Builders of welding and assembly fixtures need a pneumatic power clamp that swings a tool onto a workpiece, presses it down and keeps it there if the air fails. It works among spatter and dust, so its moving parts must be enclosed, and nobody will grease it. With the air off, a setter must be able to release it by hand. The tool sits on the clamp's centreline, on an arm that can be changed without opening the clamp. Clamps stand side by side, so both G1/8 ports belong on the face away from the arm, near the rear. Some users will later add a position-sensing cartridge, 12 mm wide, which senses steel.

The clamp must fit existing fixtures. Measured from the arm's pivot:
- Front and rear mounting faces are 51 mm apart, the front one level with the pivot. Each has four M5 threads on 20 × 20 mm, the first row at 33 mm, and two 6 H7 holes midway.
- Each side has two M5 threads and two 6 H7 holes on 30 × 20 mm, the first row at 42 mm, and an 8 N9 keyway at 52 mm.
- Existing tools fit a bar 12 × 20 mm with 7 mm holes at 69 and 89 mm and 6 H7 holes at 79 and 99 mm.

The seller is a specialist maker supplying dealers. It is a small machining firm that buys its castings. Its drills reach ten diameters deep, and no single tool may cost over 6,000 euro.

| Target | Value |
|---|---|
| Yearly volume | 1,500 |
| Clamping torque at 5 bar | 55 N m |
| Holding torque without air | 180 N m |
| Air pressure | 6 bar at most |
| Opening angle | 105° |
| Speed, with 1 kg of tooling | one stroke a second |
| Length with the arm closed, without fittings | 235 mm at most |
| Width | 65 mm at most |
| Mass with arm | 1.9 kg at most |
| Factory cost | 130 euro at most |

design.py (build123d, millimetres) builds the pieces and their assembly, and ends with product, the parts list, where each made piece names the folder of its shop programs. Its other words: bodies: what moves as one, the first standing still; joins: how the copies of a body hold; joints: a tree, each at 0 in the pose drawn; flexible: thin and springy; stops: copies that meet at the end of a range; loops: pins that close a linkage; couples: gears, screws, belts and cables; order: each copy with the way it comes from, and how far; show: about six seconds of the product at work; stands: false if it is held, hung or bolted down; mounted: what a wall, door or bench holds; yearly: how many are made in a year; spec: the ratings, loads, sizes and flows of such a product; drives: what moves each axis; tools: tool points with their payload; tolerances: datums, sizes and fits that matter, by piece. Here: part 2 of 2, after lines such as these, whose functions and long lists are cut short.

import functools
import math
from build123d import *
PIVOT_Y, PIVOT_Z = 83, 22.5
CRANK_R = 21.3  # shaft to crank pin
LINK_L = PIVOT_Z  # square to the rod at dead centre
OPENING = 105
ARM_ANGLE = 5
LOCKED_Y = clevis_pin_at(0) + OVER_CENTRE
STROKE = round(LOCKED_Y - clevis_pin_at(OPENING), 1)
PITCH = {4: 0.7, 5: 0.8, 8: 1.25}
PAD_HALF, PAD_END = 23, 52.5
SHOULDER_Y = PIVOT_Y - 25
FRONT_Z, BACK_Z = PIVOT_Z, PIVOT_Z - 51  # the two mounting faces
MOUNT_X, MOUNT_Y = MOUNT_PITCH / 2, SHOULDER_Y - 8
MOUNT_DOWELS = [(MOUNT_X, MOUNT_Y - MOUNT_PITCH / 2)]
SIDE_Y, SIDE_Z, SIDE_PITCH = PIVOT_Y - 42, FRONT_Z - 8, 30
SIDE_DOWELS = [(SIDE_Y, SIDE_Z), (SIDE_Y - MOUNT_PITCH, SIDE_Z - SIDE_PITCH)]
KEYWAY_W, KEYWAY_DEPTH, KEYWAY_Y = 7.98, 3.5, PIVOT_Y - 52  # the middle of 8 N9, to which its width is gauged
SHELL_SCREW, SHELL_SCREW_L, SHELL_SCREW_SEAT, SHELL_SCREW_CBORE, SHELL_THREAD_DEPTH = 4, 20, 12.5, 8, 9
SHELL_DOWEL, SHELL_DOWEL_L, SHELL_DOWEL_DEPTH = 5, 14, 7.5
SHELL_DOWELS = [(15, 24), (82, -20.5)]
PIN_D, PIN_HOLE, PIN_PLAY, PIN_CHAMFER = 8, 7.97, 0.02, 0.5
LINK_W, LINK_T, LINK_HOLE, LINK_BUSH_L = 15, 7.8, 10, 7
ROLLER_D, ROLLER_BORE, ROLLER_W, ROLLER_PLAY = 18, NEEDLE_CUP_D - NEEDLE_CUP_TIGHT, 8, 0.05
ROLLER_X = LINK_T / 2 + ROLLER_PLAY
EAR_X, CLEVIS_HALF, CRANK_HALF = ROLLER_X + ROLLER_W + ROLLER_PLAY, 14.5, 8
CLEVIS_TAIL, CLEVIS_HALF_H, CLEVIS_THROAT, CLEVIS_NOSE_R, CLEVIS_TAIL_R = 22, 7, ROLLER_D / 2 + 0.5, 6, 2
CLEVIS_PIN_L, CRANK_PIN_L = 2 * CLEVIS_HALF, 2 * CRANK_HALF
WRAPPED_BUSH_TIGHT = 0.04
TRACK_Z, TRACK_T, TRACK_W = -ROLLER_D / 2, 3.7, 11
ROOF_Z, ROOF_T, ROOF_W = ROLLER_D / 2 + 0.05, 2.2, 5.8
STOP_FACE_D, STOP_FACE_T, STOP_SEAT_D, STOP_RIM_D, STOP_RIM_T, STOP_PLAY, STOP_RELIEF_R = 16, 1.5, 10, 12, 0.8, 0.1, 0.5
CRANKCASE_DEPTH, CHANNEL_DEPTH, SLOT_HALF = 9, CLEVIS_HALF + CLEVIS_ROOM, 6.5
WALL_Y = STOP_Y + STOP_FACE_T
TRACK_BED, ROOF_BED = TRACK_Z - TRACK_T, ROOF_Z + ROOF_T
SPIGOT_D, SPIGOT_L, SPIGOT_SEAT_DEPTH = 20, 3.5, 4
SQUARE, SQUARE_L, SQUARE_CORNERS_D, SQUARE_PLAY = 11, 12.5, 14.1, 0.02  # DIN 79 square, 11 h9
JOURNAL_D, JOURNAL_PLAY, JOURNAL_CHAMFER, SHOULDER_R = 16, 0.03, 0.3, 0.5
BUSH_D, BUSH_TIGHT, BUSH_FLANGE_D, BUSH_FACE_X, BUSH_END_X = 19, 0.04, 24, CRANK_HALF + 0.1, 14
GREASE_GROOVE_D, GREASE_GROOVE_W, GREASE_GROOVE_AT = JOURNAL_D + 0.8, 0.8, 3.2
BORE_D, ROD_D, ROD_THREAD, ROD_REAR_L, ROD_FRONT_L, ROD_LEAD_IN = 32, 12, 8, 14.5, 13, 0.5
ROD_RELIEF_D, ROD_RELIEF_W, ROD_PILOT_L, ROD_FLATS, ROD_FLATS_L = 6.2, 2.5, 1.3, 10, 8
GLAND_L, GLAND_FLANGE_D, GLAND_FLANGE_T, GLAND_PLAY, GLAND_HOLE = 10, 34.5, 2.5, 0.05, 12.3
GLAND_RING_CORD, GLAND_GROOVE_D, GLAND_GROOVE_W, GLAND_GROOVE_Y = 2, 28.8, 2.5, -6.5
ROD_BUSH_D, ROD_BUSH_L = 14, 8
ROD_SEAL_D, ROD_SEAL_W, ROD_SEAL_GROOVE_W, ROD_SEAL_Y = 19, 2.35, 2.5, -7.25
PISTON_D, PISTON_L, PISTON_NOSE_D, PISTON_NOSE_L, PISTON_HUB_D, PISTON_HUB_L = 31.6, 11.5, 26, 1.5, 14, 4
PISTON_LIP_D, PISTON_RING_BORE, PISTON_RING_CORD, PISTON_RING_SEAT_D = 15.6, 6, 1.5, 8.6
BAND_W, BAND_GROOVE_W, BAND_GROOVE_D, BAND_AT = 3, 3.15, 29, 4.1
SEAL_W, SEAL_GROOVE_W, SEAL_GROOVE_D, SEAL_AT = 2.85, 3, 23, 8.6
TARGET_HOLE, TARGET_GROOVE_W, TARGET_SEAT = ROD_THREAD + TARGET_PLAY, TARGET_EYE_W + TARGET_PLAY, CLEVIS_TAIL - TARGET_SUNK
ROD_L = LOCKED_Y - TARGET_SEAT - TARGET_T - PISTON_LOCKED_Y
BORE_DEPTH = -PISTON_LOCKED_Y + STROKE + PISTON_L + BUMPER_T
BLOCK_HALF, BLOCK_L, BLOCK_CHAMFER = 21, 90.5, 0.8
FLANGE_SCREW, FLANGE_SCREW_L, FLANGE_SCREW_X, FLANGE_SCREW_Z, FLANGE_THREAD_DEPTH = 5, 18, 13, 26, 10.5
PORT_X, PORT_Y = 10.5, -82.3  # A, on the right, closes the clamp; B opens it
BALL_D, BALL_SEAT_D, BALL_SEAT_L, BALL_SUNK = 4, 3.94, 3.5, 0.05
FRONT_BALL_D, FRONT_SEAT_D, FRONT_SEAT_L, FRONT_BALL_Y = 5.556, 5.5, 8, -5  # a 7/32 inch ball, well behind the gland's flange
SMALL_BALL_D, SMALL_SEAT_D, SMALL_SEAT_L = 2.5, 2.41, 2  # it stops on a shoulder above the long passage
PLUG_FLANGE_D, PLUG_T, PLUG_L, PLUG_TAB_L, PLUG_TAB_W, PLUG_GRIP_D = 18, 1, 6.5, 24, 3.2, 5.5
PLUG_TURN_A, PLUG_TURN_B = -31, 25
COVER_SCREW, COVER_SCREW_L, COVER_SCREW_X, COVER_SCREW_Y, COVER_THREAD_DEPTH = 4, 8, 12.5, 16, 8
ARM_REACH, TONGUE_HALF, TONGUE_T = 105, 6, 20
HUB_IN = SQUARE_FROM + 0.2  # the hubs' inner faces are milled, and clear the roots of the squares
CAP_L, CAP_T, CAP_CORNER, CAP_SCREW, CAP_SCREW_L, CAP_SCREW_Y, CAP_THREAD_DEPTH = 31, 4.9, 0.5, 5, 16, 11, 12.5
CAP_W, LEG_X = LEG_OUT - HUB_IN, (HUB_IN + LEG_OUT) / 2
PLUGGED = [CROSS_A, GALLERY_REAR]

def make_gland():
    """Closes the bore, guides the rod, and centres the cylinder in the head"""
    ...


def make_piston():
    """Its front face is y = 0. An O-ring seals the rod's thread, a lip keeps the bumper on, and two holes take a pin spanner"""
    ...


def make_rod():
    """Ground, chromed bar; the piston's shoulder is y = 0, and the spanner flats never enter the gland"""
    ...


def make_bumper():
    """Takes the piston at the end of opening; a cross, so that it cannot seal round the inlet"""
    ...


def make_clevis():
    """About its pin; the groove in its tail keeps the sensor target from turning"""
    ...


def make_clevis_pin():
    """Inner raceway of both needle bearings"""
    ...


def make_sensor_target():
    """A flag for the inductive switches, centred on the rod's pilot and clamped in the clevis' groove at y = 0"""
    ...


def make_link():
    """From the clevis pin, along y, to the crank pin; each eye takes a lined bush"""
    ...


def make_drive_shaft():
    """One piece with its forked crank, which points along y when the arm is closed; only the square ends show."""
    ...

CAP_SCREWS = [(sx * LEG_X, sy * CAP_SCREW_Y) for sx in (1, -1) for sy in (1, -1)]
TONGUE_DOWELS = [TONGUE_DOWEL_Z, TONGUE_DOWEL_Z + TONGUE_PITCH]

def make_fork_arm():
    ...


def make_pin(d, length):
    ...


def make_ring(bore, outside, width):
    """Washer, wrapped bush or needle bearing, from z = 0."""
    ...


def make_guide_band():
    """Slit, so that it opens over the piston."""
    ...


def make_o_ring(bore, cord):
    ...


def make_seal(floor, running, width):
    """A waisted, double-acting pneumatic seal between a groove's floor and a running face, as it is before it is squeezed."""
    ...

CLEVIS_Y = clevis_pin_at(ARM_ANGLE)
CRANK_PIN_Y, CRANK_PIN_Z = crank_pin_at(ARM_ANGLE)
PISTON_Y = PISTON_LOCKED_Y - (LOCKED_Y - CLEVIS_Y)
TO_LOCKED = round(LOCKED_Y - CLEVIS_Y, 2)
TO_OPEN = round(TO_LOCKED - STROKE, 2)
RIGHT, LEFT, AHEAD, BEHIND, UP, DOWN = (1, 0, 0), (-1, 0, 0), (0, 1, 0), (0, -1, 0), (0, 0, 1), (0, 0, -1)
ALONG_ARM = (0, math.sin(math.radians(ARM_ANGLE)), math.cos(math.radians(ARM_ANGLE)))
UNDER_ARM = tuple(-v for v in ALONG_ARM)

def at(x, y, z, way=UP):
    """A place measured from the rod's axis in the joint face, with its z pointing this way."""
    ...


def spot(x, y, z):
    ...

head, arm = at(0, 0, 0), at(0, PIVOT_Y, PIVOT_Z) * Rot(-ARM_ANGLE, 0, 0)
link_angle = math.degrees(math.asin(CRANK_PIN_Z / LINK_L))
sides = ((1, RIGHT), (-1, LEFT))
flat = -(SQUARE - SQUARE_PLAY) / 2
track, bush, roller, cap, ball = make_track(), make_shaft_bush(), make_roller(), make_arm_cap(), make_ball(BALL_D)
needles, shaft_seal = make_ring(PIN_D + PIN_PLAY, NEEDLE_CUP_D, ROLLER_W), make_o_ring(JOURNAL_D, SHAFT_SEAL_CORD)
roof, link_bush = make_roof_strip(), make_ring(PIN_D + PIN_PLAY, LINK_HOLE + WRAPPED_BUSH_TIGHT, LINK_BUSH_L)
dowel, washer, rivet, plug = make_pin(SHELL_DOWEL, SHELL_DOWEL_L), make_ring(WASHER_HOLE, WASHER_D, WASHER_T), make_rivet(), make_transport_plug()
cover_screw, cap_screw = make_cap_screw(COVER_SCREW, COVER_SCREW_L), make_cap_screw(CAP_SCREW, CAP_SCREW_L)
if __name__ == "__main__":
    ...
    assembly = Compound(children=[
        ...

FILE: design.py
        at(-PORT_X, PORT_Y, -BLOCK_HALF - PLUG_T - 0.1) * Rot(0, 0, PLUG_TURN_B) * plug,  # Transport plug-2
        head * make_gland(),  # Gland-1
        at(0, GLAND_GROOVE_Y, 0, AHEAD) * make_o_ring(BORE_D - 2 * GLAND_RING_CORD, GLAND_RING_CORD),  # Gland O-ring-1
        at(0, ROD_SEAL_Y, 0, AHEAD) * make_seal(ROD_SEAL_D, ROD_D, ROD_SEAL_W),  # Rod seal-1
        at(0, SPIGOT_L, 0, BEHIND) * make_ring(ROD_D + 0.05, ROD_BUSH_D + WRAPPED_BUSH_TIGHT, ROD_BUSH_L),  # Rod bush-1
        at(0, PISTON_Y, 0) * make_piston(),  # Piston-1
        at(0, PISTON_Y - SEAL_AT, 0, AHEAD) * make_seal(SEAL_GROOVE_D, BORE_D, SEAL_W),  # Piston seal-1
        at(0, PISTON_Y - BAND_AT - BAND_W / 2, 0, AHEAD) * make_guide_band(),  # Guide band-1
        at(0, PISTON_Y - PISTON_L, 0, BEHIND) * make_bumper(),  # Bumper-1
        at(0, PISTON_Y - ROD_RELIEF_W / 2, 0, AHEAD) * make_o_ring(PISTON_RING_BORE, PISTON_RING_CORD),  # Piston O-ring-1
        at(0, PISTON_Y, 0) * make_rod(),  # Piston rod-1
        at(0, CLEVIS_Y - TARGET_SEAT, 0) * make_sensor_target(),  # Sensor target-1
        at(0, CLEVIS_Y, 0) * make_clevis(),  # Clevis-1
        at(-CLEVIS_PIN_L / 2, CLEVIS_Y, 0, RIGHT) * make_clevis_pin(),  # Clevis pin-1
        *[at(s * ROLLER_X, CLEVIS_Y, 0, way) * roller for s, way in sides],  # Guide roller
        *[at(s * ROLLER_X, CLEVIS_Y, 0, way) * needles for s, way in sides],  # Needle set
        at(0, CLEVIS_Y, 0) * Rot(link_angle, 0, 0) * make_link(),  # Toggle link-1
        *[at(-LINK_BUSH_L / 2, y, z, RIGHT) * link_bush for y, z in ((CLEVIS_Y, 0), (CRANK_PIN_Y, CRANK_PIN_Z))],  # Link bush
        at(-CRANK_PIN_L / 2, CRANK_PIN_Y, CRANK_PIN_Z, RIGHT) * make_pin(PIN_D, CRANK_PIN_L),  # Crank pin-1
        arm * make_drive_shaft(),  # Drive shaft-1
        arm * make_fork_arm(),  # Fork arm-1
        *[arm * Pos(s * LEG_X, 0, flat) * cap for s, _ in sides],  # Arm cap
        *[arm * Pos(x, y, flat - CAP_T) * Rot(180, 0, 0) * cap_screw for x, y in CAP_SCREWS],  # Arm screw
    ])


def copies(name, count):
    return [f"{name}-{n + 1}" for n in range(count)]


def put(names, way=None, travel=30, **more):
    names = [names] if isinstance(names, str) else names
    return {"put": names, **({"from": list(way), "travel": travel} if way else {}), **more}


def made(folder, material, finish, **more):
    return {"folder": folder, "material": material, "finish": finish, **more}


def thread(d, start, end, male=False):
    return {"male": male, "d": d, "pitch": PITCH[d], "from": list(start), "to": list(end)}


def half_head(name, n, inward):
    return [put(f"{name}-1"), *[put(f"{piece}-{n}", inward) for piece in ("Track strip", "Roof strip", "Shaft seal", "Shaft bush")]]


def bore(at, size="H7", **more):
    return {"at": list(at), "size": size, **more}


def face(at, place):
    return {"at": list(at), "place": place}


def shell_tolerances(s):
    """From the seam and its two dowels. The mounting faces and their holes are cut with both shells screwed together."""
    return {"general": "ISO 2768-mK", "datums": [[0, SHOULDER_Y, SIDE_Z + 3], *[[s * 3, y, z] for y, z in SHELL_DOWELS]], "features": [
        *[bore((s * 3, y, z), position=0.02) for y, z in SHELL_DOWELS],
        bore((s * (BUSH_END_X - 2), PIVOT_Y, PIVOT_Z), position=0.03, d=BUSH_D),
        face((s * SLOT_HALF, WALL_Y, 0), 0.03),
        *[face((s * (CHANNEL_DEPTH - 2), LOCKED_Y, z), 0.015) for z in (TRACK_BED, ROOF_BED)],
        *[bore((s * (PAD_HALF - 2), y, z), position=0.04) for y, z in SIDE_DOWELS],
        *[face((s * (PAD_HALF - 2), KEYWAY_Y + way * KEYWAY_W / 2, 0), 0.015) for way in (1, -1)],
        *[bore((s * x, y, z), position=0.02) for x, y in MOUNT_DOWELS for z in (FRONT_Z - 2, BACK_Z + 2)],
        *[face((s * 3, MOUNT_Y, z), 0.02) for z in (FRONT_Z, BACK_Z)],
        *[face((s * MOUNT_X, SHOULDER_Y, z), 0.05) for z in (FRONT_Z + 1, BACK_Z - 1)]]}


ALUMINIUM, PLATED, BLACK = "aluminium 6061-T6", "zinc steel", "blackened steel"
TOOL_POINT = spot(0, PIVOT_Y + TONGUE_DOWELS[1] * ALONG_ARM[1], PIVOT_Z + TONGUE_DOWELS[1] * ALONG_ARM[2])
PISTON_AREA = math.pi * BORE_D**2 / 4

# Supply: compressed air only, 6 bar at most, from the machine's 5/2 valve through flow controls to ports A and B.
# The machine's dump valve is the stop circuit; past dead centre the toggle holds without air.
# The arm pinches by its nature, so the machine guards it.
# This version has no sensor module, so there is no cable, board or electric supply.
# The head is greased for life with lithium EP grease, NLGI 2: needles, rollers' faces, strips, link eyes and the shaft bushes' grooves.
product = {
    "name": "Pneumatic power clamp",
    "yearly": 1500,
    "pieces": {
        "Right shell": made("right_shell", ALUMINIUM, "aluminium"),
        "Left shell": made("left_shell", ALUMINIUM, "aluminium"),
        "Cylinder block": made("cylinder_block", ALUMINIUM, "aluminium"),
        "Gland": made("gland", ALUMINIUM, "aluminium"),
        "Piston": made("piston", ALUMINIUM, "aluminium", threads=[thread(ROD_THREAD, (0, -ROD_RELIEF_W, 0), (0, -PISTON_L - PISTON_HUB_L, 0))]),
        "Piston rod": made("piston_rod", "hardened shaft steel", "chrome", threads=[
            thread(ROD_THREAD, (0, -ROD_RELIEF_W, 0), (0, -ROD_REAR_L, 0), male=True),
            thread(ROD_THREAD, (0, ROD_L + ROD_PILOT_L + ROD_RELIEF_W, 0), (0, ROD_L + ROD_FRONT_L, 0), male=True)]),
        "Bumper": made("bumper", "rubber NBR", "black rubber"),  # from hard sheet, of BUMPER_SHORE_A
        "Clevis": made("clevis", "alloy steel 42CrMo4", BLACK, threads=[thread(ROD_THREAD, (0, -TARGET_SEAT, 0), (0, -CLEVIS_THROAT, 0))]),
        "Sensor target": made("sensor_target", "steel DC01", PLATED),
        "Toggle link": made("toggle_link", "case-hardening steel 16MnCr5", "steel"),
        "Guide roller": made("guide_roller", "bearing steel 100Cr6", "steel"),
        "Clevis pin": made("clevis_pin", "bearing steel 100Cr6", "steel"),
        "Track strip": made("track_strip", "tool steel O1", "steel"),
        "Roof strip": made("roof_strip", "tool steel O1", "steel"),
        "Closed stop": made("closed_stop", "alloy steel 42CrMo4", BLACK),
        "Drive shaft": made("drive_shaft", "alloy steel 42CrMo4", "steel"),
        "Shaft bush": made("shaft_bush", "phosphor bronze", "bronze"),
        "Fork arm": made("fork_arm", "alloy steel 42CrMo4", BLACK),
        "Arm cap": made("arm_cap", "alloy steel 42CrMo4", BLACK),
        "Slot cover": made("slot_cover", "stainless steel 304", "stainless steel"),
        "Rating plate": made("rating_plate", "aluminium 5052-H32", "aluminium"),
        # All screws are class 10.9, tightened to 2.5 Nm (M4) or 4 Nm (M5); they and both ends of the rod take medium thread lock
        "Shell screw": {"bought": f"ISO4762 M{SHELL_SCREW}x{SHELL_SCREW_L}", "finish": PLATED},
        "Cylinder screw": {"bought": f"ISO4762 M{FLANGE_SCREW}x{FLANGE_SCREW_L}", "finish": PLATED},
        "Cover screw": {"bought": f"ISO4762 M{COVER_SCREW}x{COVER_SCREW_L}", "finish": PLATED},
        "Arm screw": {"bought": f"ISO4762 M{CAP_SCREW}x{CAP_SCREW_L}", "finish": PLATED},
        "Lock washer": {"bought": "serrated safety washer 5.3 x 9", "material": "spring steel", "finish": PLATED, "grams": 0.3},
        "Shell dowel": {"bought": f"ISO2338 {SHELL_DOWEL}x{SHELL_DOWEL_L}"},
        "Crank pin": {"bought": "cylindrical bearing roller 8 x 16, 60 HRC, ground", "material": "bearing steel 100Cr6", "finish": "steel", "grams": 6.3},
        "Needle set": {"bought": "full complement drawn cup needle bearing HN0808, 8 x 12 x 8", "material": "bearing steel 100Cr6", "finish": "steel", "grams": 3},
        # 47 MPa when clamping and 151 MPa at the holding torque, of the 140 and 250 that the lining bears moving and at rest
        "Link bush": {"bought": "PTFE-lined wrapped bush 8 x 10 x 7", "material": "phosphor bronze", "finish": "bronze", "grams": 1.5},
        "Rod bush": {"bought": "PTFE-lined wrapped bush ISO 3547 12 x 14 x 8", "material": "phosphor bronze", "finish": "bronze", "grams": 2.6},
        "Rod seal": {"bought": "pneumatic rod seal NBR 12 x 19 x 2.35", "material": "rubber NBR", "finish": "black rubber", "grams": 0.4},
        "Piston seal": {"bought": "pneumatic piston seal NBR 32 x 23 x 2.85", "material": "rubber NBR", "finish": "black rubber", "grams": 1.2},
        "Guide band": {"bought": "split piston guide band 32 x 29 x 3", "material": "acetal (POM)", "finish": "white plastic", "grams": 0.6, "flexible": True},
        "Gland O-ring": {"bought": "ORING 28x2", "material": "rubber NBR"},
        "Piston O-ring": {"bought": f"ORING {PISTON_RING_BORE}x{PISTON_RING_CORD}", "material": "rubber NBR"},
        "Shaft seal": {"bought": "ORING 16x1.5", "material": "rubber NBR"},
        "Passage plug": {"bought": f"BALL {BALL_D}"},
        "Gallery plug": {"bought": f"BALL {FRONT_BALL_D}"},
        "Inlet plug": {"bought": f"BALL {SMALL_BALL_D}"},
        "Plate rivet": {"bought": "round head grooved pin DIN 1476 2.5 x 4", "material": "mild steel S235", "finish": PLATED, "grams": 0.2},
        "Unlocking hole cover": {"bought": "push-in rubber blanking plug for a 6 mm hole", "material": "rubber NBR", "finish": "black rubber", "grams": 0.2},
        "Transport plug": {"bought": "pull-tab port plug G1/8", "material": "LDPE", "finish": "#d9d8c4 plastic", "grams": 0.5},
    },
    "bodies": {
        "housing": ["Right shell-1", "Left shell-1", "Cylinder block-1"],
        "piston": ["Piston-1", "Piston seal-1", "Guide band-1", "Bumper-1", "Piston O-ring-1", "Piston rod-1", "Sensor target-1", "Clevis-1", "Clevis pin-1"],
        "link": ["Toggle link-1", *copies("Link bush", 2)],
        "arm": ["Drive shaft-1", "Crank pin-1", "Fork arm-1", *copies("Arm cap", 2), *copies("Arm screw", 4)],
        "right roller": ["Guide roller-1", "Needle set-1"],
        "left roller": ["Guide roller-2", "Needle set-2"],
    },
    "joins": [
        ["Shaft bush-1", "Right shell-1", "press"], ["Shaft bush-2", "Left shell-1", "press"],
        ["Track strip-1", "Right shell-1", "press"], ["Track strip-2", "Left shell-1", "press"],
        ["Roof strip-1", "Right shell-1", "press"], ["Roof strip-2", "Left shell-1", "press"],
        *[[name, "Toggle link-1", "press"] for name in copies("Link bush", 2)],
        *[[f"Needle set-{n}", f"Guide roller-{n}", "press"] for n in (1, 2)],
        *[[name, "Right shell-1", "press"] for name in copies("Shell dowel", 2)],
        *[[name, "Cylinder block-1", "press"] for name in copies("Passage plug", len(PLUGGED)) + copies("Plate rivet", 2) + copies("Transport plug", 2)],
        ["Gallery plug-1", "Cylinder block-1", "press"], ["Inlet plug-1", "Cylinder block-1", "press"],
        ["Rod bush-1", "Gland-1", "press"], ["Unlocking hole cover-1", "Closed stop-1", "press"],
        ["Clevis pin-1", "Clevis-1", "press"], ["Crank pin-1", "Drive shaft-1", "press"], ["Bumper-1", "Piston-1", "snap"],
    ],
    "joints": [
        {"name": "piston", "type": "slide", "on": "housing", "moves": "piston", "at": spot(0, PISTON_Y, 0), "axis": [0, 1, 0], "range": [TO_OPEN, TO_LOCKED]},
        {"name": "link", "type": "hinge", "on": "piston", "moves": "link", "at": spot(0, CLEVIS_Y, 0), "axis": [1, 0, 0]},
        {"name": "arm", "type": "hinge", "on": "housing", "moves": "arm", "at": spot(0, PIVOT_Y, PIVOT_Z), "axis": [-1, 0, 0], "range": [-ARM_ANGLE, OPENING - ARM_ANGLE]},
        *[{"name": name, "type": "hinge", "on": "piston", "moves": name, "at": spot(s * (ROLLER_X + ROLLER_W / 2), CLEVIS_Y, 0), "axis": [1, 0, 0]}
          for name, s in (("right roller", 1), ("left roller", -1))],
    ],
    "loops": [{"between": ["link", "arm"], "at": spot(0, CRANK_PIN_Y, CRANK_PIN_Z), "axis": [1, 0, 0]}],
    "couples": [{"follows": name, "drive": "piston", "between": [f"Guide roller-{n}", f"Track strip-{n}"], "friction": True}
                for name, n in (("right roller", 1), ("left roller", 2))],
    "stops": [{"joint": "piston", "at": TO_LOCKED, "between": ["Guide roller-1", "Closed stop-1"]},
              {"joint": "piston", "at": TO_OPEN, "between": ["Bumper-1", "Cylinder block-1"]}],
    # Closing force, rated at 5 bar and peak at 6 bar, at one stroke a second; the rod's area makes opening 14% weaker
    "drives": [{"joint": "piston", "by": ["Cylinder block-1", "Piston-1"], "rated": int(0.5 * PISTON_AREA), "peak": int(0.6 * PISTON_AREA), "speed": round(STROKE)}],
    "tools": [{"on": "Fork arm-1", "at": TOOL_POINT, "payload_kg": 1}],
    "order": [
        {"group": "cylinder", "steps": [
            put("Cylinder block-1"), *[put(name, way, 10) for name, (way, *_) in zip(copies("Passage plug", len(PLUGGED)), PLUGGED)],
            put("Gallery plug-1", AHEAD, 15), put("Inlet plug-1", UP, 10), put("Rating plate-1", BEHIND, 10), put(copies("Plate rivet", 2), BEHIND, 10)]},
        {"group": "left half", "steps": half_head("Left shell", 2, RIGHT)},
        {"group": "gland", "steps": [put("Gland-1"), put("Rod seal-1", BEHIND, 10), put("Rod bush-1", AHEAD, 15), put("Gland O-ring-1", BEHIND, 10)]},
        {"group": "piston", "steps": [put("Piston-1"), put("Piston seal-1", BEHIND, 10), put("Guide band-1", AHEAD, 10), put("Bumper-1", BEHIND, 10)]},
        {"group": "link", "steps": [put("Toggle link-1"), put(copies("Link bush", 2), RIGHT, 10)]},
        *[{"group": f"roller {n}", "steps": [put(f"Guide roller-{n}"), put(f"Needle set-{n}", way, 10)]} for n, way in ((1, RIGHT), (2, LEFT))],
        {"group": "linkage", "steps": [
            put("Clevis-1"), put("Sensor target-1", BEHIND, 10), put("Piston rod-1", BEHIND, 40), put("@gland", BEHIND, 55),
            put("Piston O-ring-1", BEHIND, 20), put("@piston", BEHIND, 25),
            put("@roller 1", UP), put("@roller 2", UP), put("@link", UP), put("Clevis pin-1", RIGHT, 35),
            put("Drive shaft-1", BEHIND, path=[[0, -20, 0], [0, 0, 40]]), put("Crank pin-1", RIGHT)]},
        *half_head("Right shell", 1, LEFT), put(copies("Shell dowel", 2), LEFT, 15),
        put("@linkage", LEFT, 50), put("Closed stop-1", LEFT, 15), put("@left half", LEFT, 50), put(copies("Shell screw", 4), LEFT, 35),
        put("@cylinder", BEHIND, 60), put(copies("Lock washer", 4), BEHIND, 90), put(copies("Cylinder screw", 4), BEHIND, 105),
        put("Slot cover-1", DOWN, 20), put(copies("Cover screw", 2), DOWN, 15), put("Unlocking hole cover-1", AHEAD, 10),
        put("Fork arm-1", ALONG_ARM, 40), put(copies("Arm cap", 2), UNDER_ARM, 60), put(copies("Arm screw", 4), UNDER_ARM, 70),
        put("Transport plug-1", DOWN, 10), put("Transport plug-2", DOWN, 10),
    ],
    "show": [{"move": {"piston": TO_OPEN}, "seconds": 1.2}, {"move": {"piston": TO_LOCKED}, "seconds": 1.4},
             {"move": {"piston": TO_OPEN}, "seconds": 1.4}, {"move": {"piston": TO_LOCKED}, "seconds": 1.4}, {"move": {"piston": 0}, "seconds": 0.6}],
    # Stop wall, pivot, crank, stop and roller hold the travel past dead centre to 0.6 +-0.1;
    # pivot, bed, track, roller, link and squares hold the closed arm to +-0.3 degrees
    "tolerances": {
        "Right shell": shell_tolerances(1),
        "Left shell": shell_tolerances(-1),
        "Drive shaft": {"datums": [[BUSH_END_X - 2, 0, JOURNAL_D / 2], [CRANK_HALF, CRANK_R / 2, 0], [LEG_X, 0, SQUARE / 2]], "features": [
            *[bore((s * (CRANK_HALF - 2), CRANK_R, 0), "H6", position=0.03) for s in (1, -1)],
            *[face((s * LEG_X, 0, way * SQUARE / 2), 0.005) for s in (1, -1) for way in (1, -1)]]},
        "Shaft bush": {"features": [bore(((BUSH_D + BUSH_TIGHT) / 2, 0, GREASE_GROOVE_AT), "js6")]},
        "Toggle link": {"datums": [[-LINK_T / 2, LINK_L / 2, 0], [0, 0, 0]], "features": [bore((0, 0, 0)), bore((0, LINK_L, 0), position=0.03)]},
        "Closed stop": {"datums": [[STOP_FACE_D / 2 - 1, STOP_FACE_T, 0]], "features": [face((STOP_FACE_D / 2 - 1, 0, 0), 0.02)]},
        "Guide roller": {"features": [bore((ROLLER_D / 2, 0, ROLLER_W / 2), "h6", ra=0.4), bore((ROLLER_BORE / 2, 0, ROLLER_W / 2), "H6")]},
        "Clevis pin": {"features": [bore((PIN_D / 2, 0, CLEVIS_HALF), "h5", ra=0.2)]},
        "Clevis": {"features": [face((s * EAR_X, -CLEVIS_HALF_H, 0), 0.03) for s in (1, -1)]},
        **{name: {"datums": [[CHANNEL_DEPTH - 2, PIVOT_Y, -t / 2]], "features": [face((CHANNEL_DEPTH - 2, PIVOT_Y, t / 2), 0.005)]}
           for name, t in (("Track strip", TRACK_T), ("Roof strip", ROOF_T))},
        "Fork arm": {"features": [*[bore((0, TONGUE_T / 2, z), position=0.04) for z in TONGUE_DOWELS],
                                  *[face((s * LEG_X, 0, SQUARE / 2), 0.02) for s in (1, -1)],
                                  *[face((s * HUB_IN, CAP_SCREW_Y, 0), 0.05) for s in (1, -1)]]},
    },
    "stands": False,
    "mounted": ["Right shell-1", "Left shell-1"],
    "spec": {
        "grams": 1300 + 370,  # the clamp and its fork arm
        "flows": [{"of": "air", "bar": 6, "in": spot(PORT_X, PORT_Y, 1 + PLUG_L - BLOCK_HALF), "out": spot(0, 3 - BORE_DEPTH, 10), "bore": 2.5},
                  {"of": "air", "bar": 6, "in": spot(-PORT_X, PORT_Y, 1 + PLUG_L - BLOCK_HALF), "out": spot(0, -GLAND_L - 4, 11), "bore": 2}],
        "mates": [["Cylinder block-1", "G1/8"], ["Right shell-1", "M5"], ["Left shell-1", "M5"]],
        # The toggle gives 55 Nm and more in the last quarter of a degree of closing, and about 7 Nm in mid swing
        "work": [{"drive": "piston", "by": "fluid", "out": "arm", "travel": OPENING, "newtons": 55000, "rated": int(0.5 * PISTON_AREA)}],
        "loads": [{"joint": "arm", "newton_metres": 180}, {"in": "Cylinder block-1", "bar": 6}],
    },
}
